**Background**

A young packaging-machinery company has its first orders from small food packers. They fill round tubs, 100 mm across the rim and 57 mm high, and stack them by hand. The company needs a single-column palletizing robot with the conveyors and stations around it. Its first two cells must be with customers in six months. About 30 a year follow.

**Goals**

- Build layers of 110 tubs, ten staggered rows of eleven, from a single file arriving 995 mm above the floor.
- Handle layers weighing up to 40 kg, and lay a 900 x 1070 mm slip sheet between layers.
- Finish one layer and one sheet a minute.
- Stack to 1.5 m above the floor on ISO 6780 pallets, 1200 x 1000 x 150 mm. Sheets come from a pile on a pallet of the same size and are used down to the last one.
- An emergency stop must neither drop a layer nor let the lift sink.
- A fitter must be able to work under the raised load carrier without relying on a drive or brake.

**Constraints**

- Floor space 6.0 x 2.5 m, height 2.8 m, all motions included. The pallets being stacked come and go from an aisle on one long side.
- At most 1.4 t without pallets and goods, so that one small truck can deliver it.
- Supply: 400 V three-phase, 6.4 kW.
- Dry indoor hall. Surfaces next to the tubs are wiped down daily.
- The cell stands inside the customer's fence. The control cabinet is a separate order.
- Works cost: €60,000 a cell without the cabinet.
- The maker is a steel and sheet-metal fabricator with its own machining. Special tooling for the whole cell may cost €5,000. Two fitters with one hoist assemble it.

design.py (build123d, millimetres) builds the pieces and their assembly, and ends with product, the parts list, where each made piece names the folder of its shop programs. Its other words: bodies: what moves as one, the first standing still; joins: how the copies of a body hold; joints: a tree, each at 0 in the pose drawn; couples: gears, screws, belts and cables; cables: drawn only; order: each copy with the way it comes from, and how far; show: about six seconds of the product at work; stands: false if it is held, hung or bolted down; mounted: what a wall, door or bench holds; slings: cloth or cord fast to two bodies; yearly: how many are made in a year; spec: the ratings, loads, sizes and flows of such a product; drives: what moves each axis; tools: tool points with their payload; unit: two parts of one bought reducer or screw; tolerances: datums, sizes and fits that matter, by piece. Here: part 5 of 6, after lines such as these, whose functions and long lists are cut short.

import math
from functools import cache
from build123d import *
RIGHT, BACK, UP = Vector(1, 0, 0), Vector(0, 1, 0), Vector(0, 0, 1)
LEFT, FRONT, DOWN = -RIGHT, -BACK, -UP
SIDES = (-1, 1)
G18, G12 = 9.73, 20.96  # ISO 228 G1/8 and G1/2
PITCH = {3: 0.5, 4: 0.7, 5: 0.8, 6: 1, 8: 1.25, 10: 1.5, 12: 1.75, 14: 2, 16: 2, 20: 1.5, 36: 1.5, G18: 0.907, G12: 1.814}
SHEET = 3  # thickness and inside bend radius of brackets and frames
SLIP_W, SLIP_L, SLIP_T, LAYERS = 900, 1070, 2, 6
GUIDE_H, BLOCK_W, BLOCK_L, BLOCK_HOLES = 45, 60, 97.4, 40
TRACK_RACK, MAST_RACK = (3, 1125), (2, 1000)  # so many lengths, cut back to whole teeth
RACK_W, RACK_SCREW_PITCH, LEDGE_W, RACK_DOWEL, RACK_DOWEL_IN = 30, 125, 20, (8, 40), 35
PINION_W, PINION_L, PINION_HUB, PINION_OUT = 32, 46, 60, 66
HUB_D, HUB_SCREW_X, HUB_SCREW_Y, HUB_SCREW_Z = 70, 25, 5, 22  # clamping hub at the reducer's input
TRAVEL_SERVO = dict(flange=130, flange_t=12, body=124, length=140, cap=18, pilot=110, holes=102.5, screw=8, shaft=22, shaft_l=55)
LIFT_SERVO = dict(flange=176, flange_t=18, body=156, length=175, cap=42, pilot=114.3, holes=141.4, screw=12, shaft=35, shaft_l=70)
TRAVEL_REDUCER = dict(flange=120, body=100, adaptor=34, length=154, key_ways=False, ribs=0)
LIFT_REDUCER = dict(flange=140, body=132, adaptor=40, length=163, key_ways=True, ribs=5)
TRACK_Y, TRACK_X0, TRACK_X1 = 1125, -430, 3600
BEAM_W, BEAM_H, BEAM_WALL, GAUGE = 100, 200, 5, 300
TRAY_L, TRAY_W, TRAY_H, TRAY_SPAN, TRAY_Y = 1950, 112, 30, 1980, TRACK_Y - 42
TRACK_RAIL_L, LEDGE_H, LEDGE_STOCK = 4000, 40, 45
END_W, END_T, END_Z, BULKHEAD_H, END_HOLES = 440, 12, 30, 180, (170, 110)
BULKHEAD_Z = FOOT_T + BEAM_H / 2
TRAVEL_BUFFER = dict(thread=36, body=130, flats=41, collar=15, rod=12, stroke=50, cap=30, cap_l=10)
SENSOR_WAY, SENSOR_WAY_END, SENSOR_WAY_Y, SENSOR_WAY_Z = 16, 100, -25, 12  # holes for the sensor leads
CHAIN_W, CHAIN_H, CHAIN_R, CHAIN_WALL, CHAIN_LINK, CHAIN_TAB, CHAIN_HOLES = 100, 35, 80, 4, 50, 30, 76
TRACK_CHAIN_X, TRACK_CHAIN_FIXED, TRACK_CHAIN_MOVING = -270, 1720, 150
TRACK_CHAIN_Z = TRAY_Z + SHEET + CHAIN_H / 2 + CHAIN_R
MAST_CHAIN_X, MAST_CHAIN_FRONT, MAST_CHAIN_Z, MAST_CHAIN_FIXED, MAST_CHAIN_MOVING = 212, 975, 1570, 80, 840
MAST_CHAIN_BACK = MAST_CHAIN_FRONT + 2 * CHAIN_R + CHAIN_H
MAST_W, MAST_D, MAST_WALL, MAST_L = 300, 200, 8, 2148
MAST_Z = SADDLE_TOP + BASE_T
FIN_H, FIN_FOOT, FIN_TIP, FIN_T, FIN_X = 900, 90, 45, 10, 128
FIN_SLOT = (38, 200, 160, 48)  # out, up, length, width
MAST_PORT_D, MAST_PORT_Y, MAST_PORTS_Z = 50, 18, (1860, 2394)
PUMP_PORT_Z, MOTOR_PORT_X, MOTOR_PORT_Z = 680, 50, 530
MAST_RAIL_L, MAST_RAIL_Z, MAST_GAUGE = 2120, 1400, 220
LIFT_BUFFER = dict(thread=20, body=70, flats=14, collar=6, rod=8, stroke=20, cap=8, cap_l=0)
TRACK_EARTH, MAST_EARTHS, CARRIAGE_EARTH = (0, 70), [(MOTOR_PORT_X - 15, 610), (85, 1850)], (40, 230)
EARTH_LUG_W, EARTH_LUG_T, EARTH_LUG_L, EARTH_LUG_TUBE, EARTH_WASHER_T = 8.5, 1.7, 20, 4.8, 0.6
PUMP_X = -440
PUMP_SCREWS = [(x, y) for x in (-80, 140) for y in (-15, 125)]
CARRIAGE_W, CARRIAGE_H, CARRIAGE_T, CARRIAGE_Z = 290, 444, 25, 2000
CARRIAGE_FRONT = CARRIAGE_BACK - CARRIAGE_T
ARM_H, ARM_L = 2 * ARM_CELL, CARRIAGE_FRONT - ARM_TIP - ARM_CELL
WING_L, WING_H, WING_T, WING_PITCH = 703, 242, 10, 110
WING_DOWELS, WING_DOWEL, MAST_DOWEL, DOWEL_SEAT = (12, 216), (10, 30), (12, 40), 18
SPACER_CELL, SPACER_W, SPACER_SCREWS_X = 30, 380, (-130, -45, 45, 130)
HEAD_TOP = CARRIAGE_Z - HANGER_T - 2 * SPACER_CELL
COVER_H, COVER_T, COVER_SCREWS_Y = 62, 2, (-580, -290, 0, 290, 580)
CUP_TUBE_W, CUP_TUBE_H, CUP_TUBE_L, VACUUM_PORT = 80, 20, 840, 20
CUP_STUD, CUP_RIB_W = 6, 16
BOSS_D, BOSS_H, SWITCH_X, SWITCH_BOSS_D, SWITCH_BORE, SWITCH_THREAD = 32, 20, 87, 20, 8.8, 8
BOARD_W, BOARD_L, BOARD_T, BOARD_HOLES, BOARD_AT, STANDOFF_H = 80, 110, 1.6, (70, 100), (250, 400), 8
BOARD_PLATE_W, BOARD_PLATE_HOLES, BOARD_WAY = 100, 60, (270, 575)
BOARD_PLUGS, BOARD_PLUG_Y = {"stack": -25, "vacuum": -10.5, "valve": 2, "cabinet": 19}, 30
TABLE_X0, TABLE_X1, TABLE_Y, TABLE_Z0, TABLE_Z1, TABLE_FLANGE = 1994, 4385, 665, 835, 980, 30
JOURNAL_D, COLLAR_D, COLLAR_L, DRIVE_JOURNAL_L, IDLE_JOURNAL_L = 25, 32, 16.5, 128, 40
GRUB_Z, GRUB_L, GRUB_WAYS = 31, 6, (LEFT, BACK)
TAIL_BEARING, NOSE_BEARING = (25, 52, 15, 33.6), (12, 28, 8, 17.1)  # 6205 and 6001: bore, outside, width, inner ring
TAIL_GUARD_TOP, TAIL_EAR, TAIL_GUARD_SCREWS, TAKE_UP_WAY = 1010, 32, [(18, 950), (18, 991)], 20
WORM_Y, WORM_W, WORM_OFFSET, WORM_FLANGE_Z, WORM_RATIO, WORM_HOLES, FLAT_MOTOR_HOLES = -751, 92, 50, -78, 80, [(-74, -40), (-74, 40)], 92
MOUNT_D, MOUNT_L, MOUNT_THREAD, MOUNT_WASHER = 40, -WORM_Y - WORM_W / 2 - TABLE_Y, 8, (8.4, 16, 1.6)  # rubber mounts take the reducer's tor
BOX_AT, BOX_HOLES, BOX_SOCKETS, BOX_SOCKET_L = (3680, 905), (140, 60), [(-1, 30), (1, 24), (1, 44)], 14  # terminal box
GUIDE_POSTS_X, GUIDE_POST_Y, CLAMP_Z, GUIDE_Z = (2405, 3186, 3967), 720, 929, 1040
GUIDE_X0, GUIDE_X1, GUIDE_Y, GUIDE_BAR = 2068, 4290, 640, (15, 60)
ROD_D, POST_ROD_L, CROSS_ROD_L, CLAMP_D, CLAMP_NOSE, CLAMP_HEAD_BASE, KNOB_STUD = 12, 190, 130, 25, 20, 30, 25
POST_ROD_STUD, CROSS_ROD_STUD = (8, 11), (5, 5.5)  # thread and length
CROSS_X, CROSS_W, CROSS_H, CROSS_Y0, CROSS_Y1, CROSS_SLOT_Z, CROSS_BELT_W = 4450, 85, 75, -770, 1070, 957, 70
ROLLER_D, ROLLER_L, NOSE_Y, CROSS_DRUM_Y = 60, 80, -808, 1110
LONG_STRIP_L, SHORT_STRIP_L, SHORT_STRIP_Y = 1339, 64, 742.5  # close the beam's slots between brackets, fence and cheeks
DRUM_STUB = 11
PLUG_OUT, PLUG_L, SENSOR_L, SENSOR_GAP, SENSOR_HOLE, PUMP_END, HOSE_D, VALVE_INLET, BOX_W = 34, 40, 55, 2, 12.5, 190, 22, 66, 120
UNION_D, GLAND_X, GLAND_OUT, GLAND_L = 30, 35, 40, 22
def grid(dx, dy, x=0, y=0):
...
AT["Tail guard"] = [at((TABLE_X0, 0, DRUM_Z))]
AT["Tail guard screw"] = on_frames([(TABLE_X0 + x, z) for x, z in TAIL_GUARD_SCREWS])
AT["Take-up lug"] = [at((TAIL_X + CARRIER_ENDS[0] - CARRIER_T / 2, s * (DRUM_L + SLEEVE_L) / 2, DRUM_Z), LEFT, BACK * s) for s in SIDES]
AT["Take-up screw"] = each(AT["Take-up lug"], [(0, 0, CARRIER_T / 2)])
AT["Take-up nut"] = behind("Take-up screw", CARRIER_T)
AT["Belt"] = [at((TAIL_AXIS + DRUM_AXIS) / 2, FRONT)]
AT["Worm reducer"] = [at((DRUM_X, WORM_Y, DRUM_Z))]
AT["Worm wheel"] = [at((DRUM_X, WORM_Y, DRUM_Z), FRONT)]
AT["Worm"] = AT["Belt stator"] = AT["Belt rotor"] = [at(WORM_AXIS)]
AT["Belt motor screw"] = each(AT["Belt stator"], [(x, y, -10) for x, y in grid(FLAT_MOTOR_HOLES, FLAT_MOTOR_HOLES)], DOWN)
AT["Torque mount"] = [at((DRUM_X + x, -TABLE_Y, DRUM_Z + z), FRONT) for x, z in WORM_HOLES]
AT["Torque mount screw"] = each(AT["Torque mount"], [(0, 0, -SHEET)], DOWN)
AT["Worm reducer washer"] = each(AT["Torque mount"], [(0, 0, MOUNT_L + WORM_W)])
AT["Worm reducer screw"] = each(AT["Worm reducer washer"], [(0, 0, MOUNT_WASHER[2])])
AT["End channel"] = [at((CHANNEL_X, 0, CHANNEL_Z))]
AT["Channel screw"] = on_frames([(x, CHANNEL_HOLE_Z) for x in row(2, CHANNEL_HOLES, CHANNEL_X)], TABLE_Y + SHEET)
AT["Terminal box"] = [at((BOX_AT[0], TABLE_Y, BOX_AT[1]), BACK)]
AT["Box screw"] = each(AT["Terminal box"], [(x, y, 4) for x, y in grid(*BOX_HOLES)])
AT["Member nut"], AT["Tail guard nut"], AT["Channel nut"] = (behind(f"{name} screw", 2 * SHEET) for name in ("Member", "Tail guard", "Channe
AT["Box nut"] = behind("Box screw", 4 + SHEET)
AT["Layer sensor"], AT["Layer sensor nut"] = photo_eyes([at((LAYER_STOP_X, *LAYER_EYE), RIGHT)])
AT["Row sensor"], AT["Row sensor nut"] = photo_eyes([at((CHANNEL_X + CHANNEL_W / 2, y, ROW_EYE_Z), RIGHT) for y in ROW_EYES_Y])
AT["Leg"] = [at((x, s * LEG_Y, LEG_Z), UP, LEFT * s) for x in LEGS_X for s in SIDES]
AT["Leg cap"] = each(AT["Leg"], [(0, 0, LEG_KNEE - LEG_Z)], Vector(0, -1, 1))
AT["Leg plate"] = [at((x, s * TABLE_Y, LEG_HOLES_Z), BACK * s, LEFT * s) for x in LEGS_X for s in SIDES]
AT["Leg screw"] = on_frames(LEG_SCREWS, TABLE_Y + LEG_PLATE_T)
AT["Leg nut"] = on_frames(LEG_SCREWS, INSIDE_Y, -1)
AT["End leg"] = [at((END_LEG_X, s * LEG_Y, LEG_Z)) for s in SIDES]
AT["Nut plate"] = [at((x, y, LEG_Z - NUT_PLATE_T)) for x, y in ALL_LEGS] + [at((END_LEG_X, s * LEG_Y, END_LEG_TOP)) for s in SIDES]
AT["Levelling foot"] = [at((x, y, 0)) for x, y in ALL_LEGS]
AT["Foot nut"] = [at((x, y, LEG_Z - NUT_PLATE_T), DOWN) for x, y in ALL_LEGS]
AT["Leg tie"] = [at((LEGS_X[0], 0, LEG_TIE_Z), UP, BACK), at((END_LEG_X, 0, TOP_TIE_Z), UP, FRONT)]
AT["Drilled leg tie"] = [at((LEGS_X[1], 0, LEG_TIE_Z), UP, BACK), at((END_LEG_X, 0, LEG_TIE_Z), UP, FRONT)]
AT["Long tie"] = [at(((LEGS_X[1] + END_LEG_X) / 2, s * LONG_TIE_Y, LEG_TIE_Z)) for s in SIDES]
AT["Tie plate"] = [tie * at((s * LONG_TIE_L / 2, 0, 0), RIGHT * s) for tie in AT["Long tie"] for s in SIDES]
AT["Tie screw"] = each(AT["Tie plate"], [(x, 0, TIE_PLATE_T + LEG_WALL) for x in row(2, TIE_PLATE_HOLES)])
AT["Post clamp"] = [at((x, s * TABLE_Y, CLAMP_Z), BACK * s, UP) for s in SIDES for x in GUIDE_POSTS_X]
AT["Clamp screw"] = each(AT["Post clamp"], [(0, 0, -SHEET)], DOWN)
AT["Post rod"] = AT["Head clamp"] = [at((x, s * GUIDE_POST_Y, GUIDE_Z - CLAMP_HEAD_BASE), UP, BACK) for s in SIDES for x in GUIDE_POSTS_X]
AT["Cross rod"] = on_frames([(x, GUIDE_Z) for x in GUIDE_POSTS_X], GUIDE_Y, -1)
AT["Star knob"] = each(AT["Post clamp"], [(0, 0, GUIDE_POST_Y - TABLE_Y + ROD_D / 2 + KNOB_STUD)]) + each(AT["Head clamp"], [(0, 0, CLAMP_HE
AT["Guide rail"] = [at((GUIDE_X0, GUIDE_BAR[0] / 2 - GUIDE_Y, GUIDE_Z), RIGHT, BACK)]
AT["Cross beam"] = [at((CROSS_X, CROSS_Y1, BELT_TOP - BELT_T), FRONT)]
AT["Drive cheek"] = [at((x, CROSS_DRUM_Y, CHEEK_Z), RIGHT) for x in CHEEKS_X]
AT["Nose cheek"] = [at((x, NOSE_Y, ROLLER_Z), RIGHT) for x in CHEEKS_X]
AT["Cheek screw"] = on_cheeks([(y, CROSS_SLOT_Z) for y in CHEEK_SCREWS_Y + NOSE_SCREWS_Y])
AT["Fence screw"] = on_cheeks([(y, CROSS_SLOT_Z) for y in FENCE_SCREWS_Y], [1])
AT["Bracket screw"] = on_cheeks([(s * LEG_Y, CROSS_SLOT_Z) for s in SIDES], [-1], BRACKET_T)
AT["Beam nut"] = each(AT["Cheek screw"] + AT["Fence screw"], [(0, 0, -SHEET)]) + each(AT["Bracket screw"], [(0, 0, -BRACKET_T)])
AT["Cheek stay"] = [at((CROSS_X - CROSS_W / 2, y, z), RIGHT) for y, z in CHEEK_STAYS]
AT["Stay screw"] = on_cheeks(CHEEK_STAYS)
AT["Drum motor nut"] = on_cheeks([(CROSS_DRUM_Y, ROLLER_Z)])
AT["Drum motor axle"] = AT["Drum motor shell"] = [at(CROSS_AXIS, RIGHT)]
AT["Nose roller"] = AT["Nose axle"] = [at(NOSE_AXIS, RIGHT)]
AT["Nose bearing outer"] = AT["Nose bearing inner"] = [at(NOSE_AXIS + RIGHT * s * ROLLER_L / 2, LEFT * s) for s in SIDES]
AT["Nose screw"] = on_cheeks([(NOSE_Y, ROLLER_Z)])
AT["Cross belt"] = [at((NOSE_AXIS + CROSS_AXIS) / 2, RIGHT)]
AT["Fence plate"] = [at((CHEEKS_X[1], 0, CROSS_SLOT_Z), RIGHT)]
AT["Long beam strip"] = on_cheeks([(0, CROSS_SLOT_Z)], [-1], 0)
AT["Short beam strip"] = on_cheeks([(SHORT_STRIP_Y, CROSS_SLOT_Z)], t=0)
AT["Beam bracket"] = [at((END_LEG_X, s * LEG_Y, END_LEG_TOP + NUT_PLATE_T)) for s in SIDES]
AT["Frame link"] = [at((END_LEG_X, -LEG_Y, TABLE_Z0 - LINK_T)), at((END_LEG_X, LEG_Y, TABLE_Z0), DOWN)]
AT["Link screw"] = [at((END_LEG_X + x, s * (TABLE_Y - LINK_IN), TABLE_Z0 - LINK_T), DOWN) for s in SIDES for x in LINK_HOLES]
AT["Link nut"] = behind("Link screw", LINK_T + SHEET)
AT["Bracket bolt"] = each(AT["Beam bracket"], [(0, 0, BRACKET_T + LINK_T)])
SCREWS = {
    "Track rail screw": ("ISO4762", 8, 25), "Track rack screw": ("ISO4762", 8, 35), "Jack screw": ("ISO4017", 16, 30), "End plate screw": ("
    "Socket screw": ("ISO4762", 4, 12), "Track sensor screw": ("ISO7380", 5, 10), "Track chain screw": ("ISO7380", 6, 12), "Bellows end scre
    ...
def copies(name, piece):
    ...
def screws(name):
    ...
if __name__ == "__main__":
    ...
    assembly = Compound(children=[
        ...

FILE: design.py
        *copies("Drum motor shell", make_drum_motor_shell()),  # Drum motor shell
        *copies("Nose roller", make_nose_roller()),  # Nose roller
        *copies("Nose axle", make_nose_axle()),  # Nose axle
        *copies("Nose bearing outer", make_bearing_ring(NOSE_BEARING, outer=True)),  # Nose bearing outer
        *copies("Nose bearing inner", make_bearing_ring(NOSE_BEARING, outer=False)),  # Nose bearing inner
        *screws("Nose screw"),  # Nose screw
        *copies("Cross belt", make_belt(CROSS_DRUM_Y - NOSE_Y, ROLLER_D, CROSS_BELT_W)),  # Cross belt
        *copies("Fence plate", make_fence_plate()),  # Fence plate
        *copies("Long beam strip", make_slot_strip(SPACER_CELL, LONG_STRIP_L)),  # Long beam strip
        *copies("Short beam strip", make_slot_strip(SPACER_CELL, SHORT_STRIP_L)),  # Short beam strip
        *copies("Beam bracket", make_beam_bracket()),  # Beam bracket
        *copies("Frame link", make_frame_link()),  # Frame link
        *screws("Link screw"),  # Link screw
        *copies("Link nut", make_clinch_nut(6)),  # Link nut
        *screws("Bracket bolt"),  # Bracket bolt
    ])

# ---------------------------------------------------------------- the product


def named(*pieces):
    """All copies of these pieces; the name of a single copy stands for itself."""
    return [copy for piece in pieces for copy in ([f"{piece}-{k + 1}" for k in range(len(AT[piece]))] if piece in AT else [piece])]


def made(material, finish, *pieces, **more):
    return {piece: {"folder": piece.lower().replace(" ", "_").replace("-", "_"), "material": material, "finish": finish, **more} for piece in pieces}


def bought(name, material, finish, grams, **more):
    return {"bought": name, "material": material, "finish": finish, "grams": grams, **more}


def hard_dowel(d, length, grams):
    return bought(f"hardened dowel pin {d} m6 x {length}, steel, ISO 8734", "hardened steel, 60 HRC", "ground steel", grams)


def threads(points, way, d, length, male=False, pitch=None):
    return [{"male": male, "d": d, "pitch": pitch or PITCH[d], "from": Vector(p), "to": Vector(p) + way * length} for p in points]


def joined(how, first, second):
    """Joins each copy of the first piece to the copy of the second whose share of the list it falls in."""
    many, few = named(*first), named(*second)
    return [[copy, few[k * len(few) // len(many)], how] for k, copy in enumerate(many)]


def crossed(how, first, second):
    return [[a, b, how] for a in named(*first) for b in named(*second)]


def put(way, *pieces, travel=150):
    return [{"put": named(*pieces), "from": way, "travel": travel}]


def one_by_one(way, *pieces):
    return [step for copy in named(*pieces) for step in put(way, copy)]


def fit(*pieces, way=UP, travel=None):
    """Each copy comes in along its own axis; those that point alike share a step."""
    steps = []
    for piece in pieces:
        ways = {}
        for copy, place in zip(named(piece), AT[piece]):
            ways.setdefault(tuple(round(v, 4) for v in (place * Pos(way)).position - place.position), []).append(copy)
        steps += [{"put": group, "from": axis, "travel": travel or (SCREWS[piece][2] + 2 if piece in SCREWS else 60)} for axis, group in ways.items()]
    return steps


def group(name, way, travel, steps):
    return [{"group": name, "steps": steps}, {"put": [f"@{name}"], "from": way, "travel": travel}]


STEEL, STAINLESS, PROFILE, PLATE = "mild steel S235", "stainless steel 304", "aluminium 6063-T6", "aluminium 6061-T6"
TRACK_PAINT, MAST_PAINT, WHITE, GOLD, BRUSHED = "#bcbfce paint", "#93968f paint", "#efefea paint", "#b88f3e paint", "brushed stainless steel"
SLOT_NUT = {"bought": "T-slot nut for profile 40, slot 8, M8, slide-in", "material": "mild steel", "finish": "zinc steel", "grams": 12, "threads": threads([(0, 0, -3.3)], DOWN, 8, 8.1)}
SMALL_SLOT_NUT = {"bought": "T-slot nut for profile 30, slot 8, M8, slide-in", "material": "mild steel", "finish": "zinc steel", "grams": 8, "threads": threads([(0, 0, -1)], DOWN, 8, 7.2)}
SENSOR_THREAD = threads([(0, 0, -3)], DOWN, 12, 39, True, 1)
BLOCK_THREADS = threads([(x, y, GUIDE_H) for x, y in block_holes([(0, 0)])], DOWN, 8, 10)
TRACK_GUIDE, MAST_GUIDE = (f"profile rail 30 with two standard carriages, {length} long, 38.7 kN" for length in (TRACK_RAIL_L, MAST_RAIL_L))
WORM_UNIT, FLAT_MOTOR, DRUM_MOTOR = "worm reducer size 50, 80:1, hollow shaft 25", "flat brushless motor 48 V 250 W, 3000 rpm, 0.8 N m", "drum motor 24 V 40 W, 60 x 80, 3 N m"
WAY_COVER, CHAIN_GREY = "folding way cover of coated cloth, 410 wide, 145 to 3300 long", "#55575a plastic"
FLANGE_UNIT = "two-bolt flange bearing unit, size 205, shaft 25, two grub screws M6"
RACK = "spur rack, module 3, 30 x 30, hardened and ground, grade 6, drilled, {} lengths of {}"

PIECES = {
    **made(STEEL, TRACK_PAINT, "Track beam", "Track foot", "Foot gusset", "Track tie", "Chain tray", "Bulkhead", "Buffer plate", "Buffer rib", "Track rail pad", "Track rack ledge", "Saddle"),
    **made(STEEL, MAST_PAINT, "Mast tube", "Mast foot", "Mast fin", "Mast rail pad", "Mast rack pad", "Mast top flange", "Chain bracket", "Lift sensor bracket", "Pinion guard"),
    **made(STEEL, WHITE, "End plate", "Drive guard", "Mast cap", "Shelf post", "Shelf arm", "Shelf brace", "Shelf plate", "Corner post", "Post tab", "Side post", "Side post foot", "Left floor guide", "Right floor guide", "Sheet stop", "Back stop"),
    **made(STEEL, "#585a57 paint", "Saddle skirt", "Chain plate"),
    **made(STEEL, "#23b04c paint", "Track sensor bracket"),
    **made(STEEL, "#9a9db8 paint", "Carriage plate"),
    **made(STEEL, "zinc steel", "Striker", "Chain driver", "Lift flag", "Switch dog"),
    **made("alloy steel 42CrMo4", "blackened steel", "Travel pinion", "Lift pinion", folder="pinion"),
    **made("steel C45", "blackened steel", "Travel pinion washer", "Lift pinion washer", folder="pinion_washer"),
    **made("steel C45", "blackened steel", "Service pin"),
    **made(PLATE, "anodised aluminium", "Arm gusset", "Hanger plate", "Board plate", "Sensor arm"),
    **made(PROFILE, "anodised aluminium", "Arm beam", "Arm end", "Spacer beam", "Spacer end", "Head side", "Head end", "Cross beam"),
    **made(PROFILE, "anodised aluminium", "Guide rail", threads=threads([(-GUIDE_BAR[0] / 2, 0, x - GUIDE_X0) for x in GUIDE_POSTS_X], RIGHT, 5, 9)),
    **made(PROFILE, "aluminium", "Cup tube", "Inlet tube", "Header", "Header lug"),
    **made(PLATE, "aluminium", "Tube plug", "Valve boss", "Switch boss", "Nose roller"),
    **made("aluminium 5052-H32", WHITE, "Head cover"),
    **made("FR4", "green", "Head board"),
    **made(STAINLESS, BRUSHED, "Front side frame", "Rear side frame", "Cross member", "Slider bed", "Drive hub", "Drive journal", "Idle journal", "Tail hub", "Tail axle", "Axle sleeve", "Axle carrier", "Take-up lug", "Tail guard"),
    **made(STAINLESS, BRUSHED, "End channel", "Leg", "Leg cap", "Leg plate", "End leg", "Nut plate", "Leg tie", "Drilled leg tie", "Long tie", "Frame link", "Post clamp", "Drive cheek", "Nose cheek", "Cheek stay", "Nose axle"),
    **made(STAINLESS, BRUSHED, "Drive drum tube", "Tail drum tube", folder="drum_tube"),
    **made(STAINLESS, BRUSHED, "Head clamp", threads=threads([(0, 0, 0)], UP, 8, 14)),
    **made(STAINLESS, GOLD, "Tie plate"),
    **made(STEEL, GOLD, "Fence plate", "Beam bracket"),
    **made("brass C360", "brass", "Post rod", threads=threads([(0, 0, 0)], UP, *POST_ROD_STUD, True)),
    **made("brass C360", "brass", "Cross rod", threads=threads([(0, 0, 0)], UP, *CROSS_ROD_STUD, True)),
    **{name: {"bought": "{} M{}x{}".format(*size), "finish": "blackened steel" if size[0] == "ISO4762" else "zinc steel"} for name, size in SCREWS.items()},
    **dict.fromkeys(("Gusset nut", "Hanger nut", "Spacer nut", "Lug nut", "Cover nut", "Board plate nut", "Sensor arm nut"), SLOT_NUT),
    **dict.fromkeys(("Head nut", "Beam nut"), SMALL_SLOT_NUT),
    **dict.fromkeys(("Travel sensor nut", "Lift sensor nut", "Stack sensor nut", "Layer sensor nut", "Row sensor nut", "Drum motor nut"), {"bought": "ISO4035 M12x1"}),
    **dict.fromkeys(("Tray nut", "Chain plate nut", "Chain bracket nut", "Member nut", "Tail guard nut", "Channel nut", "Link nut"), {"bought": "CLINCH M6"}),
    "Box nut": {"bought": "CLINCH M5"},  # in 304 sheet both sizes are of hardened stainless steel
    **dict.fromkeys(("Track earth lug", "Mast earth lug", "Carriage earth lug"), bought("bare ring terminal 4 mm2, M5", "copper, tinned", "tin", 1.5)),
    **dict.fromkeys(("Travel sensor", "Lift sensor"), bought("inductive sensor M12, 24 V PNP, normally closed, 4 mm, with plug", "brass", "nickel", 25, threads=SENSOR_THREAD)),
    **dict.fromkeys(("Layer sensor", "Row sensor"), bought("photoelectric sensor M12, background suppression at 50 mm, 24 V PNP, with plug", "brass", "nickel", 25, threads=SENSOR_THREAD)),
    **dict.fromkeys(("Track earth lock washer", "Mast earth lock washer", "Carriage earth lock washer"), bought("toothed lock washer DIN 6797 A for M5", "spring steel", "zinc steel", 0.2)),
    "Long beam strip": bought(f"snap-in cover strip for profile 30, slot 8, {LONG_STRIP_L} long", "PP", "grey plastic", 40),
    "Short beam strip": bought(f"snap-in cover strip for profile 30, slot 8, {SHORT_STRIP_L} long", "PP", "grey plastic", 2),
    **dict.fromkeys(("Leg nut", "Take-up nut"), {"bought": "ISO4032 M8"}),
    "Flange unit nut": {"bought": "ISO4032 M14"},
    "Foot nut": {"bought": "ISO4035 M16"},
    "Mast dowel": {"bought": "ISO2338 {}x{}".format(*MAST_DOWEL)},
    "Arm dowel": hard_dowel(*WING_DOWEL, 18.5),
    "Striker dowel": hard_dowel(*MAST_DOWEL, 35.5),
    **dict.fromkeys(("Track rack dowel", "Mast rack dowel"), hard_dowel(*RACK_DOWEL, 15.8)),
    "Hub pin": bought("slotted spring pin ISO 8752 6 x 40, heavy duty, 26.04 kN", "spring steel", "oiled spring steel", 5.289),
    "Worm reducer washer": {"bought": "ISO7089 M8"},
    "Track rack": bought(RACK.format(*TRACK_RACK), "hardened steel", "ground steel", 20500),
    "Mast rack": bought(RACK.format(*MAST_RACK), "hardened steel", "ground steel", 12100),
    "Track rail": bought(TRACK_GUIDE, "bearing steel", "ground steel", 17900),
    "Travel block": bought(TRACK_GUIDE, "bearing steel", "ground steel", 880, threads=BLOCK_THREADS),
    "Mast rail": bought(MAST_GUIDE, "bearing steel", "ground steel", 9480),
    "Lift block": bought(MAST_GUIDE, "bearing steel", "ground steel", 880, threads=BLOCK_THREADS),
    "Travel buffer": bought("hydraulic emergency shock absorber M36 x 1.5, stroke 50, 1000 J", "steel", "blackened steel", 950, threads=threads([(0, 0, 0)], DOWN, TRAVEL_BUFFER["thread"], TRAVEL_BUFFER["body"], True)),
    **dict.fromkeys(("Lower buffer", "Upper buffer"), bought("hydraulic emergency shock absorber M20 x 1.5, stroke 20, 150 J", "steel", "blackened steel", 150, threads=threads([(0, 0, 0)], DOWN, LIFT_BUFFER["thread"], LIFT_BUFFER["body"], True))),
    "Torque mount": bought("rubber buffer mount 40 x 40 M8, two tapped holes", "rubber", "black rubber", 95, threads=threads([(0, 0, 0)], UP, 8, MOUNT_THREAD) + threads([(0, 0, MOUNT_L)], DOWN, 8, MOUNT_THREAD)),
    **dict.fromkeys(("Drive lagging", "Tail lagging"), bought("drum lagging, food-grade nitrile rubber, 8 thick, crowned and grooved", "rubber NBR", "black rubber", 4450)),
    **dict.fromkeys(("Left bellows", "Right bellows"), {"bought": WAY_COVER, "material": "fabric", "finish": "#62635f plastic"}),
    **dict.fromkeys(("Bellows end flange", "Bellows saddle flange"), bought("end flange of the folding way cover", "mild steel", "#62635f paint", 200)),
    "Vacuum pump": bought("rotary-vane vacuum pump 63 m3/h, 400 V 1.5 kW, with inlet filter, check valve and hose union", "cast iron", "#122a52 paint", 55000, threads=threads([(x, y, 0) for x, y in PUMP_SCREWS], UP, 10, 20)),
    "Suction cup": bought("bellows suction cup 40 mm on a sprung holder of 25 mm stroke with flow check valve, G1/8 male, 42 N", "aluminium and silicone", "#6b6d70 plastic", 45, threads=threads([(0, 0, 0)], UP, G18, CUP_STUD, True)),
    "Vacuum valve": bought("vacuum solenoid valve 3/2, G1/2, 24 V DC 10 W, open at rest, with hose union and vent filter", "aluminium", "anodised aluminium", 750, threads=threads([(0, 0, 0)], DOWN, G12, 12, True)),
    "Vacuum switch": bought("vacuum sensor G1/8, 24 V PNP, with plug", "brass", "nickel", 40, threads=threads([(0, 0, 0)], DOWN, G18, 6, True)),
    "Stack sensor": bought("photoelectric sensor M12, laser spot, background suppression at 200 mm, 24 V PNP, with plug", "brass", "nickel", 25, threads=SENSOR_THREAD),
    "Base socket": bought("heavy-duty modular panel connector 16 B, keyed, 500 V, poles for 40 A, 16 A and signals, and earth", "aluminium", "#3c3e40 paint", 250),
    "Blanking plate": bought("blanking plate for a panel cut-out 16 B", "aluminium", "#3c3e40 paint", 50),
    "Grommet": bought("open rubber grommet 46 in a hole of 50, wall 8", "rubber", "black rubber", 6),
    "Track sensor grommet": bought("open rubber grommet 12 in a hole of 16, wall 5", "rubber", "black rubber", 1.5),
    "Mast sensor grommet": bought("open rubber grommet 12 in a hole of 16, wall 8", "rubber", "black rubber", 1.8),
    "Terminal box": bought("terminal box with emergency stop, 2 NC, two cable glands, M23 socket and three M12 sockets", "PC", "light grey plastic", 450),
    "Standoff": bought("male-female hexagon standoff M3 x 8 + 6, 5.5 across flats, brass", "brass", "brass", 1.78, threads=threads([(0, 0, -0.75)], DOWN, 3, 5.25, True) + threads([(0, 0, STANDOFF_H)], DOWN, 3, 6)),
    "Belt": bought("conveyor belt, polyurethane on fabric, 1240 x 3, with a K6 guide strip, spliced endless", "TPU", "#1aabe8 plastic", 19400),
    "Cross belt": bought("conveyor belt, polyurethane on fabric, 70 x 3, spliced endless", "TPU", "#c9cbcf plastic", 950),
    "Flange unit": bought(FLANGE_UNIT, "cast iron", WHITE, 430),
    "Flange unit insert": bought(FLANGE_UNIT, "bearing steel 100Cr6 with rubber seals", "bright steel", 105),
    "Flange unit ring": bought(FLANGE_UNIT, "bearing steel 100Cr6", "bright steel", 86, threads=[t for way in GRUB_WAYS for t in threads([UP * GRUB_Z + way * (JOURNAL_D / 2 - 0.5)], way, 6, 5)]),
    **dict.fromkeys(("Tail bearing outer", "Tail bearing inner"), {"bought": "BEARING 6205"}),
    **dict.fromkeys(("Nose bearing outer", "Nose bearing inner"), {"bought": "BEARING 6001"}),
    "Worm reducer": bought(WORM_UNIT, "aluminium", "#e3e6dc paint", 2300, threads=threads([(x, y, WORM_FLANGE_Z) for x, y in grid(FLAT_MOTOR_HOLES, FLAT_MOTOR_HOLES, -WORM_OFFSET)], UP, 8, 8)),
    "Worm wheel": bought(WORM_UNIT, "bronze", "blackened steel", 900),
    "Worm": bought(WORM_UNIT, "hardened steel", "ground steel", 300),
    "Belt stator": bought(FLAT_MOTOR, "aluminium", "#e3e6dc paint", 1100),
    "Belt rotor": bought(FLAT_MOTOR, "steel", "bright steel", 550),
    "Drum motor axle": bought(DRUM_MOTOR, "steel", "bright steel", 650, threads=[t for s in SIDES for t in threads([(0, 0, s * CROSS_W / 2)], UP * s, 12, DRUM_STUB, True, 1)]),
    "Drum motor shell": bought(DRUM_MOTOR, "stainless steel", BRUSHED, 550),
    "Levelling foot": bought("stainless levelling foot M16 x 130, base 100, 1000 kg", "stainless steel", "polished stainless steel", 520, threads=threads([(0, 0, 40)], UP, 16, 130, True)),
    "Star knob": bought("star knob 40, M8x25 stud, DIN 6336", "pa6, glass-filled", "grey plastic", 32, threads=threads([(0, 0, 0)], DOWN, 8, KNOB_STUD, True)),
    "Pallet": bought("plastic pallet 1200 x 1000 x 150, closed deck", "HDPE", "#1f8fe0 plastic", 18000, prop=True),
    "Slip sheet": bought("slip sheet 900 x 1070", "PP", "#b9b6ae plastic", 500, prop=True),

    "Tub layer": bought("layer of 110 filled tubs", "PP", "#f0ad18 plastic", 27500, prop=True),
    "Tub": bought("filled tub 100 x 57", "PP", "#f0ad18 plastic", 250, prop=True),
}
for axis, grams in (("Track", 2500), ("Mast", 1350)):
    chain = f"closed energy chain 27 x 88, radius 80, with snap-open lids and end links, for the {axis.lower()}"
    PIECES |= {
        f"{axis} chain": bought(chain, "PA6-GF30", CHAIN_GREY, grams),
        f"{axis} chain anchor": bought(chain, "PA6-GF30", CHAIN_GREY, 25),
        f"{axis} chain end": bought(chain, "PA6-GF30", CHAIN_GREY, 25),
    }
for axis, size, servo, motor, motor_grams, motor_finish, reducer_grams, reducer_finish in (
    ("Travel", TRAVEL_REDUCER, TRAVEL_SERVO, "AC servo motor 400 V 1.5 kW, 3000 rpm, 4.77 N m, flange 130, 10 N m brake, absolute encoder", 5600, "#c3c7d6 paint", 5600, "#c8826a paint"),
    ("Lift", LIFT_REDUCER, LIFT_SERVO, "AC servo motor 400 V 3 kW, 2000 rpm, 14.3 N m, flange 176, 30 N m brake, absolute encoder", 15000, WHITE, 9000, "#d9d9d3 paint"),
):
    reducer = f"planetary reducer 10:1, 230 N m, shaft 32, for motor flange {servo['flange']}"
    tapped = threads([(x, y, size["length"]) for x, y in grid(servo["holes"], servo["holes"])], DOWN, servo["screw"], 25)
    PIECES |= {
        f"{axis} stator": bought(motor, "aluminium", motor_finish, motor_grams, threads=threads(servo_sockets(servo), BACK, 23, 16, True, 1)),
        f"{axis} rotor": bought(motor, "steel", "bright steel", round(0.4 * motor_grams)),
        f"{axis} reducer": bought(reducer, "steel", reducer_finish, reducer_grams, threads=tapped),
        f"{axis} reducer input": bought(reducer, "hardened steel", "bright steel", 900, threads=threads([(HUB_SCREW_X, -1, size["length"] - HUB_SCREW_Z)], FRONT, 6, 20)),
        f"{axis} reducer output": bought(reducer, "hardened steel", "bright steel", 2200, threads=threads([(0, 0, 2 - PINION_OUT)], UP, 8, 22)),
        f"{axis} key": bought("parallel key DIN6885 A 10 x 8 x 40, steel C45", "steel C45", "bright steel", 24),
        f"{axis} plug": bought("angled M23 plug, keyed, 630 V 30 A", "zinc", "nickel", 110, threads=threads([(0, 0, 2)], UP, 23, 14, pitch=1)),
    }
PIECES["Drum key"] = bought("parallel key DIN6885 A 8 x 7 x 50, steel C45", "steel C45", "bright steel", 21)

BODIES = {
    "floor": named("Track beam"),
    "mast": named(
        "Travel block", "Saddle", "Saddle screw", "Saddle skirt", "Skirt screw", "Switch dog", "Dog screw", "Striker", "Striker dowel", "Striker screw", "Chain driver", "Driver screw", "Drive guard", "Guard screw", "Bellows saddle flange", "Bellows saddle screw", "Right bellows", "Track chain end", "Chain end screw",
        "Travel reducer", "Travel reducer screw", "Travel stator", "Travel motor screw", "Travel plug",
        "Mast foot", "Mast screw", "Mast dowel", "Mast tube", "Mast fin", "Mast rail pad", "Mast rack pad", "Mast rail", "Mast rack", "Mast rail screw", "Mast rack screw", "Mast rack dowel", "Service pin", "Service screw", "Mast top flange", "Mast cap", "Cap screw",
        "Grommet", "Mast sensor grommet", "Chain plate", "Chain plate screw", "Mast chain", "Mast chain anchor", "Mast chain screw", "Lift sensor bracket", "Lift sensor screw", "Lift sensor", "Lift sensor nut",
        "Shelf post", "Shelf arm", "Shelf brace", "Shelf plate", "Shelf screw", "Vacuum pump", "Pump screw", "Chain plate nut", "Mast earth lug", "Mast earth lock washer", "Mast earth screw",
    ),
    "carriage": named(
        "Lift block", "Carriage plate", "Carriage screw", "Upper buffer", "Lower buffer", "Lift flag", "Flag screw", "Chain bracket", "Chain bracket screw", "Mast chain end",
        "Lift reducer", "Lift reducer screw", "Lift stator", "Lift motor screw", "Lift plug", "Pinion guard", "Pinion guard screw", "Chain bracket nut", "Arm dowel", "Carriage earth lug", "Carriage earth lock washer", "Carriage earth screw",
        "Arm gusset", "Gusset root screw", "Gusset screw", "Gusset nut", "Arm beam", "Arm end", "Arm end screw", "Hanger plate", "Hanger screw", "Hanger nut", "Head screw", "Head nut",
        "Spacer beam", "Spacer end", "Spacer end screw", "Spacer screw", "Spacer nut", "Head side", "Head end", "Head end screw", "Head cover", "Cover screw", "Cover nut",
        "Cup tube", "Inlet tube", "Tube plug", "Header", "Header lug", "Lug screw", "Lug nut", "Suction cup", "Valve boss", "Switch boss", "Vacuum valve", "Vacuum switch",
        "Board plate", "Board plate screw", "Board plate nut", "Standoff", "Head board", "Board screw", "Sensor arm", "Sensor arm screw", "Sensor arm nut", "Stack sensor", "Stack sensor nut",
    ),
    **{f"{axis.lower()} pinion": named(*(f"{axis} {part}" for part in ("reducer output", "key", "pinion", "pinion washer", "pinion screw"))) for axis in ("Travel", "Lift")},
    **{f"{axis.lower()} rotor": named(f"{axis} rotor", f"{axis} reducer input", f"{axis} hub screw") for axis in ("Travel", "Lift")},
    "drive drum": named("Drive drum tube", "Drive lagging", "Drive hub", "Drive journal", "Idle journal", "Hub pin", "Flange unit ring", "Grub screw", "Drum key", "Worm wheel"),
    "belt rotor": named("Belt rotor", "Worm"),
    "tail drum": named("Tail drum tube", "Tail lagging", "Tail hub", "Tail bearing outer"),
    "cross drum": named("Drum motor shell"),
    "nose roller": named("Nose roller", "Nose bearing outer"),
}

FRAME_NUTS = ("Channel nut", "Link nut")
JOINS = [
    # track, mast and shelf: MAG fillet welds, stitched along the pads; track and mast are straightened to 2 mm before their seats are milled
    *crossed("weld", ["Track foot", "Track tie", "Bulkhead"], ["Track beam"]),
    *joined("weld", ["Foot gusset"], ["Track foot"]),
    *[[gusset, f"Track beam-{k % 2 + 1}", "weld"] for k, gusset in enumerate(named("Foot gusset"))],
    *joined("weld", ["Track tie"], ["Chain tray"]),
    *joined("weld", ["Track rail pad"], ["Track beam"]),
    *joined("weld", ["Buffer plate", "Buffer rib", "Track rack ledge"], ["Track beam-2"]),
    *joined("weld", ["Buffer rib"], ["Buffer plate"]),
    *joined("weld", ["Mast foot", "Mast fin", "Mast rail pad", "Mast rack pad", "Mast top flange"], ["Mast tube"]),
    *joined("weld", ["Mast fin"], ["Mast foot"]),
    *joined("weld", ["Shelf arm"], ["Shelf post"]),
    *joined("weld", ["Shelf brace"], ["Shelf post"]),
    *joined("weld", ["Shelf brace"], ["Shelf arm"]),
    *joined("weld", ["Shelf arm"], ["Shelf plate"]),
    *joined("weld", ["Side post"], ["Side post foot"]),
    *joined("weld", ["Post tab"], ["Corner post"]),
    *joined("weld", ["Sheet stop"], ["Corner post-2"]),
    # vacuum grid: TIG in a fixture, sealed all round, then straightened, tapped and leak-tested; its pipe threads take thread sealant
    *crossed("weld", ["Cup tube", "Inlet tube"], ["Header"]),
    *joined("weld", ["Tube plug"], ["Cup tube", "Inlet tube"]),
    *joined("weld", ["Header lug"], ["Header"]),
    *joined("weld", ["Valve boss", "Switch boss"], ["Inlet tube"]),
    # conveyor: TIG; the bed is spot welded
    *joined("weld", ["Cross member"], ["Slider bed"]),
    *joined("weld", ["Drive hub"], ["Drive drum tube"]),
    *joined("weld", ["Take-up lug"], ["Axle carrier"]),
    *joined("weld", ["Tail hub"], ["Tail drum tube"]),
    *joined("weld", ["Leg cap"], ["Leg"]),
    *joined("weld", ["Leg plate"], ["Leg"]),
    *joined("weld", ["Nut plate"], ["Leg", "End leg", "End leg"]),
    *joined("weld", ["Leg", "End leg", "End leg"], ["Leg tie-1", "Drilled leg tie", "Leg tie-2"]),
    *joined("weld", ["Tie plate"], ["Long tie"]),
    # clinch nuts
    *joined("press", ["Tray nut", "Chain plate nut", "Chain bracket nut"], ["Chain tray-1", "Chain plate", "Chain bracket"]),
    *joined("press", ["Member nut"], ["Cross member", "Cross member"]),
    *joined("press", ["Tail guard nut", "Box nut"], ["Tail guard", "Rear side frame"]),
    *[join for nut in FRAME_NUTS for join in joined("press", [nut], ["Front side frame", "Rear side frame"])],
    # bearings, dowels, shafts and grommets
    *joined("press", ["Tail bearing outer"], ["Tail hub"]),
    *joined("press", ["Nose bearing outer"], ["Nose roller"]),
    *joined("press", ["Nose bearing inner"], ["Nose axle"]),
    *joined("press", ["Mast dowel", "Striker dowel"], ["Saddle"]),
    *joined("press", ["Track rack dowel", "Mast rack dowel"], ["Track rack ledge", "Mast rack pad"]),
    *joined("press", ["Hub pin"], ["Drive hub"]),
    *joined("press", ["Drive journal", "Idle journal"], ["Drive hub"]),
    *joined("press", ["Arm dowel"], ["Carriage plate"]),
    *joined("clamp", ["Travel reducer input", "Lift reducer input"], ["Travel rotor", "Lift rotor"]),
    *joined("snap", ["Grommet", "Mast sensor grommet"], ["Mast tube"]),
    *joined("snap", ["Track sensor grommet"], ["Track beam-1"]),
    *joined("snap", ["Long beam strip", "Short beam strip"], ["Cross beam"]),
    # lagging, covers and chains, as their makers join them
    *joined("glue", ["Drive lagging", "Tail lagging"], ["Drive drum tube", "Tail drum tube"]),
    *joined("glue", ["Drive hub", "Tail hub"], ["Drive lagging", "Tail lagging"]),
    *joined("glue", ["Left bellows", "Right bellows"], ["Bellows end flange"]),
    *joined("glue", ["Left bellows", "Right bellows"], ["Bellows saddle flange"]),
    *crossed("snap", ["Track chain"], ["Track chain anchor", "Track chain end"]),
    *crossed("snap", ["Mast chain"], ["Mast chain anchor", "Mast chain end"]),
    # goods
    *joined("rests", ["Slip sheet"], ["Pallet-2", *named("Tub layer")[: LAYERS - 1]]),
    *joined("rests", ["Tub layer"], ["Slip sheet", "Belt", "Belt"]),
    *joined("rests", ["Tub"], ["Cross belt"]),
]


def drive_steps(axis, way, aside):
    """The pinion goes onto the reducer on the bench, and then through the plate's bore into mesh."""
    bench = put(way, f"{axis} reducer", f"{axis} reducer input", f"{axis} reducer output") + fit(f"{axis} key", travel=15) + put(-way, f"{axis} pinion") + fit(f"{axis} pinion washer", f"{axis} pinion screw")
    fixing = [{"put": named(f"{axis} reducer screw")[k::2], "path": [way * 32, aside * s, way * 200]} for k, s in enumerate(SIDES)]
    return group(f"{axis.lower()} drive", way, 150, bench) + fixing


def with_nuts(way, sheet, travel=150):
    """A sheet gets its clinch nuts under the press, before it goes in."""
    nuts = {nut for nut, other, how in JOINS if other == sheet and how == "press"}
    steps = [step | {"put": [nut for nut in step["put"] if nut in nuts]} for step in fit(*sorted({nut.rsplit("-", 1)[0] for nut in nuts}), travel=10)]
    return group(f"{sheet.lower()} with nuts", way, travel, put(UP, sheet) + [step for step in steps if step["put"]])


def arm_root_steps():
    """The levelled arm is screwed tight; its dowel holes are then drilled and reamed through gussets and carriage. The chain bracket covers a dowel, so it follows with its own screws."""
    left, right = fit("Gusset root screw")
    below, through_bracket = (right | {"put": some} for some in (right["put"][:-3], right["put"][-3:]))
    return [left, below, *fit("Arm dowel"), *with_nuts(RIGHT, "Chain bracket-1"), through_bracket]


def leg_frame(k, tie):
    front, rear = 2 * k - 1, 2 * k
    steps = put(UP, tie) + put(FRONT, f"Leg-{front}") + put(BACK, f"Leg-{rear}") + put(DOWN, f"Nut plate-{front}", f"Nut plate-{rear}")
    return group(f"leg frame {k}", DOWN, 110, steps + put(UP, f"Leg cap-{front}", f"Leg cap-{rear}") + put(UP, f"Leg plate-{front}", f"Leg plate-{rear}"))


TRACK_ORDER = [
    *put(UP, "Track foot"), *put(UP, "Track beam-2"), *put(FRONT, "Buffer plate"), *put(FRONT, "Buffer rib"), *one_by_one(FRONT, "Track rack ledge"), *put(FRONT, "Track tie", "Bulkhead"), *put(FRONT, "Track beam-1"),
    *put(UP, "Foot gusset"), *one_by_one(UP, "Track rail pad"), *with_nuts(UP, "Chain tray-1", 250), *put(UP, "Chain tray-2", travel=250), *fit("Travel buffer", travel=140), *fit("Jack screw", "Track sensor grommet", "Track earth lug", "Track earth lock washer", "Track earth screw"),
    *put(UP, "Track rail"), *fit("Track rail screw"), *put(UP, "Track rack"), *fit("Track rack screw", "Track rack dowel"),
    *put(LEFT, "Travel block", travel=800), *put(UP, "Track chain", "Track chain anchor", "Track chain end", travel=300), *fit("Track chain screw"), *put(UP, "Chain driver"), *fit("Chain end screw", "Blanking plate", "Base socket", "Socket screw"),
    *group("saddle", UP, 250, put(UP, "Saddle") + fit("Striker dowel") + put(DOWN, "Striker") + fit("Striker screw")),
    *fit("Saddle screw", "Driver screw", "End plate", "End plate screw"), *fit("Saddle skirt", way=FRONT), *fit("Skirt screw"), *put(FRONT, "Switch dog"), *fit("Dog screw"),
    *drive_steps("Travel", UP, BACK * 30), *fit("Drive guard", "Guard screw"),  # the guards come off to give the reducer's key its swing
    *put(FRONT, "Track sensor bracket"), *fit("Track sensor screw"), *put(FRONT, "Travel sensor nut"), *put(DOWN, "Travel sensor", travel=60),
    *[step for k, side in ((1, "Left"), (2, "Right")) for step in group(f"way cover {k}", UP, 150, put(UP, f"{side} bellows") + put(UP, f"Bellows end flange-{k}", f"Bellows saddle flange-{k}"))],
    *fit("Bellows end screw", "Bellows saddle screw"),
]
MAST_ORDER = [
    *group("mast", UP, 300, [
        *put(UP, "Mast tube"), *put(UP, "Mast top flange"), *one_by_one(FRONT, "Mast rack pad", "Mast rail pad"), *put(DOWN, "Mast foot"), *put(BACK, "Mast fin"),
        *put(FRONT, "Mast rail"), *fit("Mast rail screw"), *put(FRONT, "Mast rack"), *fit("Mast rack screw", "Mast rack dowel"), *fit("Service pin", travel=120), *fit("Service screw", "Grommet", "Mast sensor grommet"),
    ]),
    *fit("Mast screw", "Mast dowel", "Mast earth lug", "Mast earth lock washer", "Mast earth screw"), *put(UP, "Travel stator", "Travel rotor"), *fit("Travel motor screw", "Travel hub screw", "Travel plug", travel=160), *put(UP, "Lift block", travel=500),
    *group("carriage", FRONT, 200, put(UP, "Carriage plate") + fit("Pinion guard", "Pinion guard screw") + fit("Upper buffer", "Lower buffer", travel=80) + put(LEFT, "Lift flag") + fit("Flag screw")),
    *fit("Carriage screw", "Carriage earth lug", "Carriage earth lock washer", "Carriage earth screw"), *drive_steps("Lift", FRONT, LEFT * 55), *put(FRONT, "Lift stator", "Lift rotor"), *fit("Lift motor screw", "Lift hub screw", "Lift plug", travel=200), *fit("Mast cap", "Cap screw"),
    *put(LEFT, "Lift sensor bracket"), *fit("Lift sensor screw"), *put(LEFT, "Lift sensor nut"), *put(BACK, "Lift sensor", travel=60),
    *group("shelf", LEFT, 200, put(UP, "Shelf post") + put(LEFT, "Shelf arm") + put(DOWN, "Shelf brace") + put(UP, "Shelf plate")),
    *fit("Shelf screw"), *put(UP, "Vacuum pump"), *fit("Pump screw"),
]
HEAD_ORDER = [
    *group("arm", FRONT, 400, [
        *put(UP, "Arm beam"), *put(BACK, "Gusset nut", "Hanger nut", travel=1400), *put(FRONT, "Arm end"), *fit("Arm end screw"),
        *put(LEFT, "Arm gusset-1"), *put(RIGHT, "Arm gusset-2"), *fit("Gusset screw"), *put(DOWN, "Hanger plate"), *fit("Hanger screw"),
    ]),
    *arm_root_steps(), *with_nuts(RIGHT, "Chain plate-1"), *fit("Chain plate screw"), *put(RIGHT, "Mast chain", "Mast chain anchor", "Mast chain end"), *fit("Mast chain screw", "Chain bracket screw"),
    *group("head", DOWN, 300, [
        *put(UP, "Head side"), *put(BACK, "Cover nut", travel=1300), *fit("Head end", way=RIGHT), *fit("Head end screw"), *put(RIGHT, "Spacer nut", "Lug nut", "Board plate nut", "Sensor arm nut", travel=900),
        *group("vacuum grid", UP, 200, [
            *put(UP, "Cup tube", "Inlet tube"), *fit("Tube plug", "Valve boss", "Switch boss"), *put(UP, "Header"), *fit("Header lug", way=BACK),
        ]),
        *fit("Lug screw"), *group("stack sensor", DOWN, 100, put(UP, "Sensor arm") + put(UP, "Stack sensor") + fit("Stack sensor nut")), *fit("Sensor arm screw"),
        *put(DOWN, "Suction cup", travel=30), *fit("Vacuum valve", "Vacuum switch", "Board plate", "Board plate screw", "Standoff", "Head board", "Board screw"),
        *group("spacer frame", UP, 200, put(UP, "Spacer beam") + put(BACK, "Head nut", travel=1100) + fit("Spacer end", way=RIGHT) + fit("Spacer end screw")),
        *fit("Spacer screw", "Head cover", "Cover screw"),
    ]),
    *fit("Head screw"),
]
TABLE_ORDER = [
    *group("table", UP, 300, [
        *put(UP, "Slider bed"), *[step for member in named("Cross member") for step in with_nuts(DOWN, member)], *with_nuts(BACK, "Rear side frame-1"),
        *group("drive drum", FRONT, 200, put(UP, "Drive drum tube") + fit("Drive hub", "Drive journal", "Idle journal", "Hub pin") + [{"put": ["Drive lagging-1"], "in_place": "wound"}]),
        *with_nuts(FRONT, "Front side frame-1", 200), *fit("Member screw"),
        *put(FRONT, "Flange unit-1", "Flange unit insert-1", "Flange unit ring-1"), *put(BACK, "Flange unit-2", "Flange unit insert-2", "Flange unit ring-2"), *fit("Flange unit nut", travel=12), *fit("Flange unit bolt", "Grub screw", "Torque mount", "Torque mount screw", "Post clamp"),
        *[{"put": step["put"], "path": [Vector(step["from"]) * 60, DOWN * 150]} for step in fit("Clamp screw")],
        *group("tail drum", LEFT, 300, [
            *put(UP, "Tail drum tube"), *fit("Tail hub"), {"put": ["Tail lagging-1"], "in_place": "wound"}, *put(FRONT, "Tail bearing outer-1", "Tail bearing inner-1"), *put(BACK, "Tail bearing outer-2", "Tail bearing inner-2"),
            *put(FRONT, "Tail axle", travel=1400), *fit("Axle sleeve"),
            *[step for k, way in ((1, FRONT), (2, BACK)) for step in group(f"carrier {k}", way, 150, put(UP, f"Axle carrier-{k}") + put(LEFT, f"Take-up lug-{k}"))],
            *put(UP, "Take-up nut"), *fit("Take-up screw"),
        ]),
        *fit("Carrier screw"), *leg_frame(1, "Leg tie-1"), *leg_frame(2, "Drilled leg tie-1"), *fit("Leg screw", "Leg nut"),
        {"put": ["Belt-1"], "in_place": "threaded"},  # each belt is drawn through its frame open and then spliced
        *with_nuts(LEFT, "Tail guard-1"), *fit("Tail guard screw"),  # before this, each take-up screw is drawn to 1500 N and locked by its nut
        *put(LEFT, "Layer sensor"), *fit("Layer sensor nut"),
        *[step for k in (1, 2) for step in group(f"long tie {k}", RIGHT, 100, put(UP, f"Long tie-{k}") + put(LEFT, f"Tie plate-{2 * k - 1}") + put(RIGHT, f"Tie plate-{2 * k}"))],
        *group("end frame", RIGHT, 200, put(UP, "Drilled leg tie-2", "Leg tie-2") + put(FRONT, "End leg-1") + put(BACK, "End leg-2") + put(DOWN, "Nut plate-5", "Nut plate-6") + put(UP, "Nut plate-7", "Nut plate-8")),
        *fit("Tie screw", "Foot nut", travel=60), *put(DOWN, "Levelling foot", travel=80),
    ]),
    *put(UP, "End channel"), *fit("Channel screw"), *put(RIGHT, "Row sensor"), *fit("Row sensor nut", travel=50),
    *group("cross conveyor", RIGHT, 200, [
        *put(UP, "Cross beam"), *put(BACK, "Beam nut", travel=1900), *put(LEFT, "Drive cheek-1", "Nose cheek-1"), *put(RIGHT, "Drum motor axle", "Drum motor shell"), *put(RIGHT, "Drive cheek-2", "Nose cheek-2"), *fit("Cheek screw"),
        *put(DOWN, "Cheek stay"), *fit("Stay screw", "Drum motor nut"),
        *group("nose roller", FRONT, 100, put(UP, "Nose roller") + put(LEFT, "Nose bearing outer-1", "Nose bearing inner-1") + put(RIGHT, "Nose axle") + put(RIGHT, "Nose bearing outer-2", "Nose bearing inner-2")),
        *fit("Nose screw"), {"put": ["Cross belt-1"], "in_place": "threaded"}, *fit("Fence plate", "Fence screw"), *put(LEFT, "Beam bracket"), *fit("Bracket screw"), *fit("Long beam strip", "Short beam strip"),
    ]),
    *put(FRONT, "Frame link-1", travel=80), *put(BACK, "Frame link-2", travel=80), *fit("Link screw", "Bracket bolt"), *fit("Drum key", travel=15), *put(FRONT, "Worm reducer", "Worm wheel", "Worm"), *fit("Worm reducer washer", "Worm reducer screw"),
    *put(DOWN, "Belt stator", "Belt rotor", travel=60), *fit("Belt motor screw", "Terminal box", "Box screw"),
    *put(UP, "Post rod", travel=200), *fit("Head clamp"), *fit("Cross rod", way=DOWN, travel=150),
    *put(BACK, "Guide rail", travel=20), *fit("Star knob"),
]
STATION_ORDER = [
    *put(UP, "Corner post", "Side post foot"), *fit("Side post", way=RIGHT, travel=250), *put(UP, "Post tab", "Sheet stop", "Left floor guide", "Right floor guide", "Back stop"),
    {"put": ["Pallet-1"], "path": [BACK * 200, UP * 1200]}, *put(FRONT, "Pallet-2", travel=1000),
    *[step for k in range(1, LAYERS + 1) for step in put(UP, f"Slip sheet-{k}") + put(UP, f"Tub layer-{k}")], *put(UP, *named("Tub layer")[LAYERS:], "Tub"),
]


def cable(d, finish, *legs):
    """A cable through the corners of each (body, corners) leg. A corner is rounded to 3.2 diameters, or to its fourth number."""
    corners = [(body, Vector(*tuple(p)[:3]), (*p, 3.2 * d)[3]) for body, points in legs for p in points]
    ways = [(b[1] - a[1]).normalized() for a, b in zip(corners, corners[1:])]
    through = []
    for (body, corner, r), a, b in zip(corners, ways[:1] + ways, ways + ways[-1:]):
        half = math.radians(a.get_angle(b)) / 2
        arc = [(corner, b)]
        if half > 0.01:
            arc = [(corner - a * r * math.tan(half), a), (corner + (b - a).normalized() * (r / math.cos(half) - r), (a + b).normalized()), (corner + b * r * math.tan(half), b)]
        through += [[body, point, way] for point, way in arc if not through or (point - through[-1][1]).length > 0.1]
    return {"d": d, "finish": finish, "through": through}


def from_base(lane, pin=None):
    """From the base socket along the tray and through the track's chain, up into the mast."""
    y, low, high, turn = TRAY_Y + lane, TRACK_CHAIN_Z - CHAIN_R, TRACK_CHAIN_Z + CHAIN_R, TRACK_CHAIN_X - CHAIN_R
    pin = TRACK_Y + (pin or lane)
    fixed = [(SOCKET_X, pin, BULKHEAD_Z), (SOCKET_X - 30, pin, BULKHEAD_Z), (SOCKET_X - 200, y, BULKHEAD_Z), (SOCKET_X - 340, y, low), (TRACK_CHAIN_X + TRACK_CHAIN_FIXED, y, low)]
    return ("floor", fixed), ("mast", [(turn, y, low, CHAIN_R), (turn, y, high, CHAIN_R), (0, y, high), (0, y, MAST_Z + 25)])


def up_mast(lane, port):
    return "mast", [(0, TRAY_Y + lane, MAST_PORTS_Z[0] - 400), (30, TRACK_Y + MAST_PORT_Y + port[0], MAST_PORTS_Z[0] - 150)]


def mast_chain(lead_in, lane, drop):
    """Down into the mast's chain, through it, and over the bracket."""
    x, back, front, turn = MAST_CHAIN_X + lane, MAST_CHAIN_BACK - CHAIN_H / 2, MAST_CHAIN_FRONT + CHAIN_H / 2, MAST_CHAIN_Z - CHAIN_R
    loop = (front - drop) / 2
    top = CARRIAGE_Z + CARRIAGE_H + loop - 18
    fixed = [*lead_in, (x, back, MAST_PORTS_Z[0] - 150), (x, back, MAST_CHAIN_Z + MAST_CHAIN_FIXED), (x, back, turn, CHAIN_R), (x, front, turn, CHAIN_R)]
    return ("mast", fixed), ("carriage", [(x, front, MAST_CHAIN_Z + MAST_CHAIN_MOVING), (x, front, top, loop), (x, drop, top, loop)])


def to_carriage(start, port, lane, drop):
    """Out of the mast's side port, and on through the chain."""
    x, y, z = MAST_CHAIN_X + lane, TRACK_Y + MAST_PORT_Y + port[0], MAST_PORTS_Z[0] + port[1]
    return mast_chain([(start, y, z), (x, y, z), (x, y, z - 90)], lane, drop)

def plug_end(name, k):
    return (AT[name][k] * Pos(-PLUG_L, 0, PLUG_OUT)).position


def travel_motor_cable(d, finish, lane, k):
    end, z, slot = plug_end("Travel plug", k), MOTOR_PORT_Z + 9 * SIDES[k], TRACK_Y + MAST_D / 2 + FIN_SLOT[0]
    inside = [(MOTOR_PORT_X, TRAY_Y + lane, z - 70), (MOTOR_PORT_X, TRAY_Y + lane, z)]
    return cable(d, finish, *from_base(lane), ("mast", [*inside, (MOTOR_PORT_X, slot, z), (FIN_X + 15, slot, z), end + LEFT * 20, end]))


def lift_motor_cable(d, finish, lane, port, chain_lane, k):
    end, drop, z = plug_end("Lift plug", k), CARRIAGE_FRONT - 28, CARRIAGE_Z + WING_H + 26 - 14 * k
    under = [(MAST_CHAIN_X + chain_lane, drop, z), (end.X, drop, z), (end.X, end.Y, z), end]
    return cable(d, finish, *from_base(lane), up_mast(lane, port), *to_carriage(30, port, chain_lane, drop), ("carriage", under))


def travel_sensor_cable(k):
    x, y, z = (AT["Travel sensor"][k] * Pos(Z=-SENSOR_L)).position
    inside, out, level, pin = TRACK_Y - GAUGE / 2 - 10 * k, TRACK_X1 - SENSOR_WAY_END + 3 * SIDES[k], BULKHEAD_Z + SENSOR_WAY_Z, TRACK_Y - 26 - 10 * k
    return cable(4, SIGNAL, ("floor", [(x, y, z), (x, y, level), (x, inside, level), (out, inside, level), (out, pin, level), (SOCKET_X, pin, level)]))


def lift_sensor_cable(lane, k):
    x, y, z = (AT["Lift sensor"][k] * Pos(Z=-SENSOR_L)).position
    way, inside = TRACK_Y + SENSOR_WAY_Y, 30 + 10 * k - MAST_W / 2
    return cable(4, SIGNAL, *from_base(lane), ("mast", [(inside, way, PUMP_PORT_Z - 120 + 50 * k), (inside, way, z), (x, way, z), (x, y, z)]))


def to_board(x, y, terminal):
    """Up from (x, y) under the head's cover, and down onto one of the board's headers; its screw plug is left out."""
    plug_x, plug_y, top = BOARD_AT[0] + BOARD_PLUGS[terminal], BOARD_AT[1] + BOARD_PLUG_Y, HEAD_TOP + COVER_H - 14
    return "carriage", [(x, y, top), (plug_x, plug_y, top), (plug_x, plug_y, HEAD_TOP + SHEET + STANDOFF_H + BOARD_T + 7)]


def to_box(side, drop):
    """Under the rear side frame, and up into the terminal box."""
    x, y, gland = BOX_AT[0] + side * GLAND_X, TABLE_Y + GLAND_OUT, BOX_AT[1] - 40 - GLAND_L
    return "floor", [(x, TABLE_Y - 15, gland - drop), (x, y, gland - drop), (x, y, gland)]


def eye_cable(name, k, socket, lane, over):
    """Back from a photo-eye, across to the rear side frame, and along its clamps to a socket of the terminal box."""
    start, (side, out) = (AT[name][k] * Pos(Z=-SENSOR_L)).position, BOX_SOCKETS[socket]
    x, y, z, end = start.X - lane, TABLE_Y + out, CLAMP_Z + CLAMP_D / 2 + 2.5, BOX_AT[0] + side * (BOX_W / 2 + BOX_SOCKET_L)
    across = [start, (x, start.Y, start.Z), (x, y, TAIL_GUARD_TOP + 3), (x - side * over, y, TAIL_GUARD_TOP + 3), (x - side * (over + 80), y, z)]
    return cable(4, SIGNAL, ("floor", [*across, (end + side * 70, y, z), (end + side * 30, y, BOX_AT[1]), (end, y, BOX_AT[1])]))


def stack_sensor_cable(x, y):
    start, z = (AT["Stack sensor"][0] * Pos(Z=-SENSOR_L)).position, UNDER_TUBES - 6
    return cable(4, SIGNAL, ("carriage", [start, (start.X, start.Y, z), (x, y, z)]), to_board(x, y, "stack"))


def to_lug(name, k=0):
    """Straight into the barrel of an earth lug."""
    return [(AT[name][k] * Pos(EARTH_LUG_L - EARTH_LUG_W / 2 + out, 0, EARTH_LUG_TUBE / 2 + 0.1)).position for out in (30, 0)]


POWER, ENCODER, SIGNAL, EARTH = "black rubber", "dark grey plastic", "grey plastic", "#8fa32a plastic"
SOCKET_X, (WAY_X, WAY_Y), UNDER_HEAD, UNDER_TUBES = TRACK_X1 - END_T - 4, BOARD_WAY, HEAD_TOP - ARM_H - 8, HEAD_TOP - CUP_TUBE_H
PUMP_OUTLET_X, HOSE_X, HOSE_DROP, HOSE_PORT, HOSE_LANE = PUMP_X + PUMP_END + 30, -55, CARRIAGE_FRONT - 96, (0, 10), 26
EARTH_X = MAST_EARTHS[0][0]
VALVE_Z, COIL_Y, SIGNAL_DROP, UNDER_FRAME = HEAD_TOP + BOSS_H + VALVE_INLET, INLET_Y - 55, CARRIAGE_FRONT - 48, TABLE_Z0 - 6

# The cabinet stands apart
# 400 V 3~ 16 A from the cabinet's main switch feeds, each by its own breaker (the servo drives also guard their motors against overload):
#   travel motor, 5.4 A, 16 A peak: servo drive 1, 4 x 1.5 + 2 x 0.75 mm2 screened; its encoder 3 x 2 x 0.25 mm2, 5 V from that drive
#   lift motor, 8.5 A, 14 A peak: servo drive 2, 4 x 2.5 + 2 x 0.75 mm2 screened; its encoder likewise
#   vacuum pump, 3.5 A: contactor and motor switch, 4 x 1.5 mm2. The fourth core of each of these earths its housing.
# 48 V 12 A from a supply in the cabinet: belt motor, 6 A, 12 A peak, brushless driver, 3 x 1.5 + 5 x 0.25 mm2 by way of the terminal box
# 24 V 10 A from a supply in the cabinet feeds, each by its own 2 A electronic breaker there (the drum motor by one of 4 A):
#   travel and lift brakes, 1 A each: brake outputs of the servo drives, on the pair in each motor's cable
#   drum motor, 2 A, 4 A peak: DC driver, 2 x 0.75 mm2 by way of the terminal box
#   two travel and two lift limit switches, normally closed: limit inputs of the servo drives, 3 x 0.25 mm2 each
#   head board, fused 1 A, 5 x 0.5 mm2: it switches the valve (0.42 A) on a PLC output and passes vacuum switch and stack sensor to PLC inputs
#   the fence door's lock, which takes current only to open; it is not among the pieces below and is ordered with each cell
# Track, mast and carriage each have an earth screw and a 4 mm2 wire, since the ball guides do not bond them. The conveyors carry 48 V at most.
# Cables are laid into the opened chains with their plugs on, and tied to the combs at both ends. Power and encoder cores have separate screened modules in the base socket.
# The cell runs inside the site's fence. Its door switch or the stop button on the terminal box opens two channels of the safety relay: the drives stop and lose their torque, both brakes close,
# 48 V and the drum motor are cut. The pump runs on and the valve is open at rest, so a layer stays held.
# The door's lock comes with the cell and stays closed without current, since a mains failure may drop the layer.
# For loading, the door unlocks only with the head parked low over the belt table. For work under the head or on its drive, the service pin holds the carriage.
CABLES = [
    travel_motor_cable(10, POWER, 36, 0),
    travel_motor_cable(7, ENCODER, 25, 1),
    lift_motor_cable(11, POWER, -9, (0, -8), -18, 0),
    lift_motor_cable(7, ENCODER, 3, (10, -13), 0, 1),
    cable(8, POWER, *from_base(14), ("mast", [(0, TRAY_Y + 14, PUMP_PORT_Z - 120), (0, TRACK_Y, PUMP_PORT_Z - 55), (0, TRACK_Y, PUMP_PORT_Z - 14), (PUMP_OUTLET_X, TRACK_Y, PUMP_PORT_Z - 14)])),
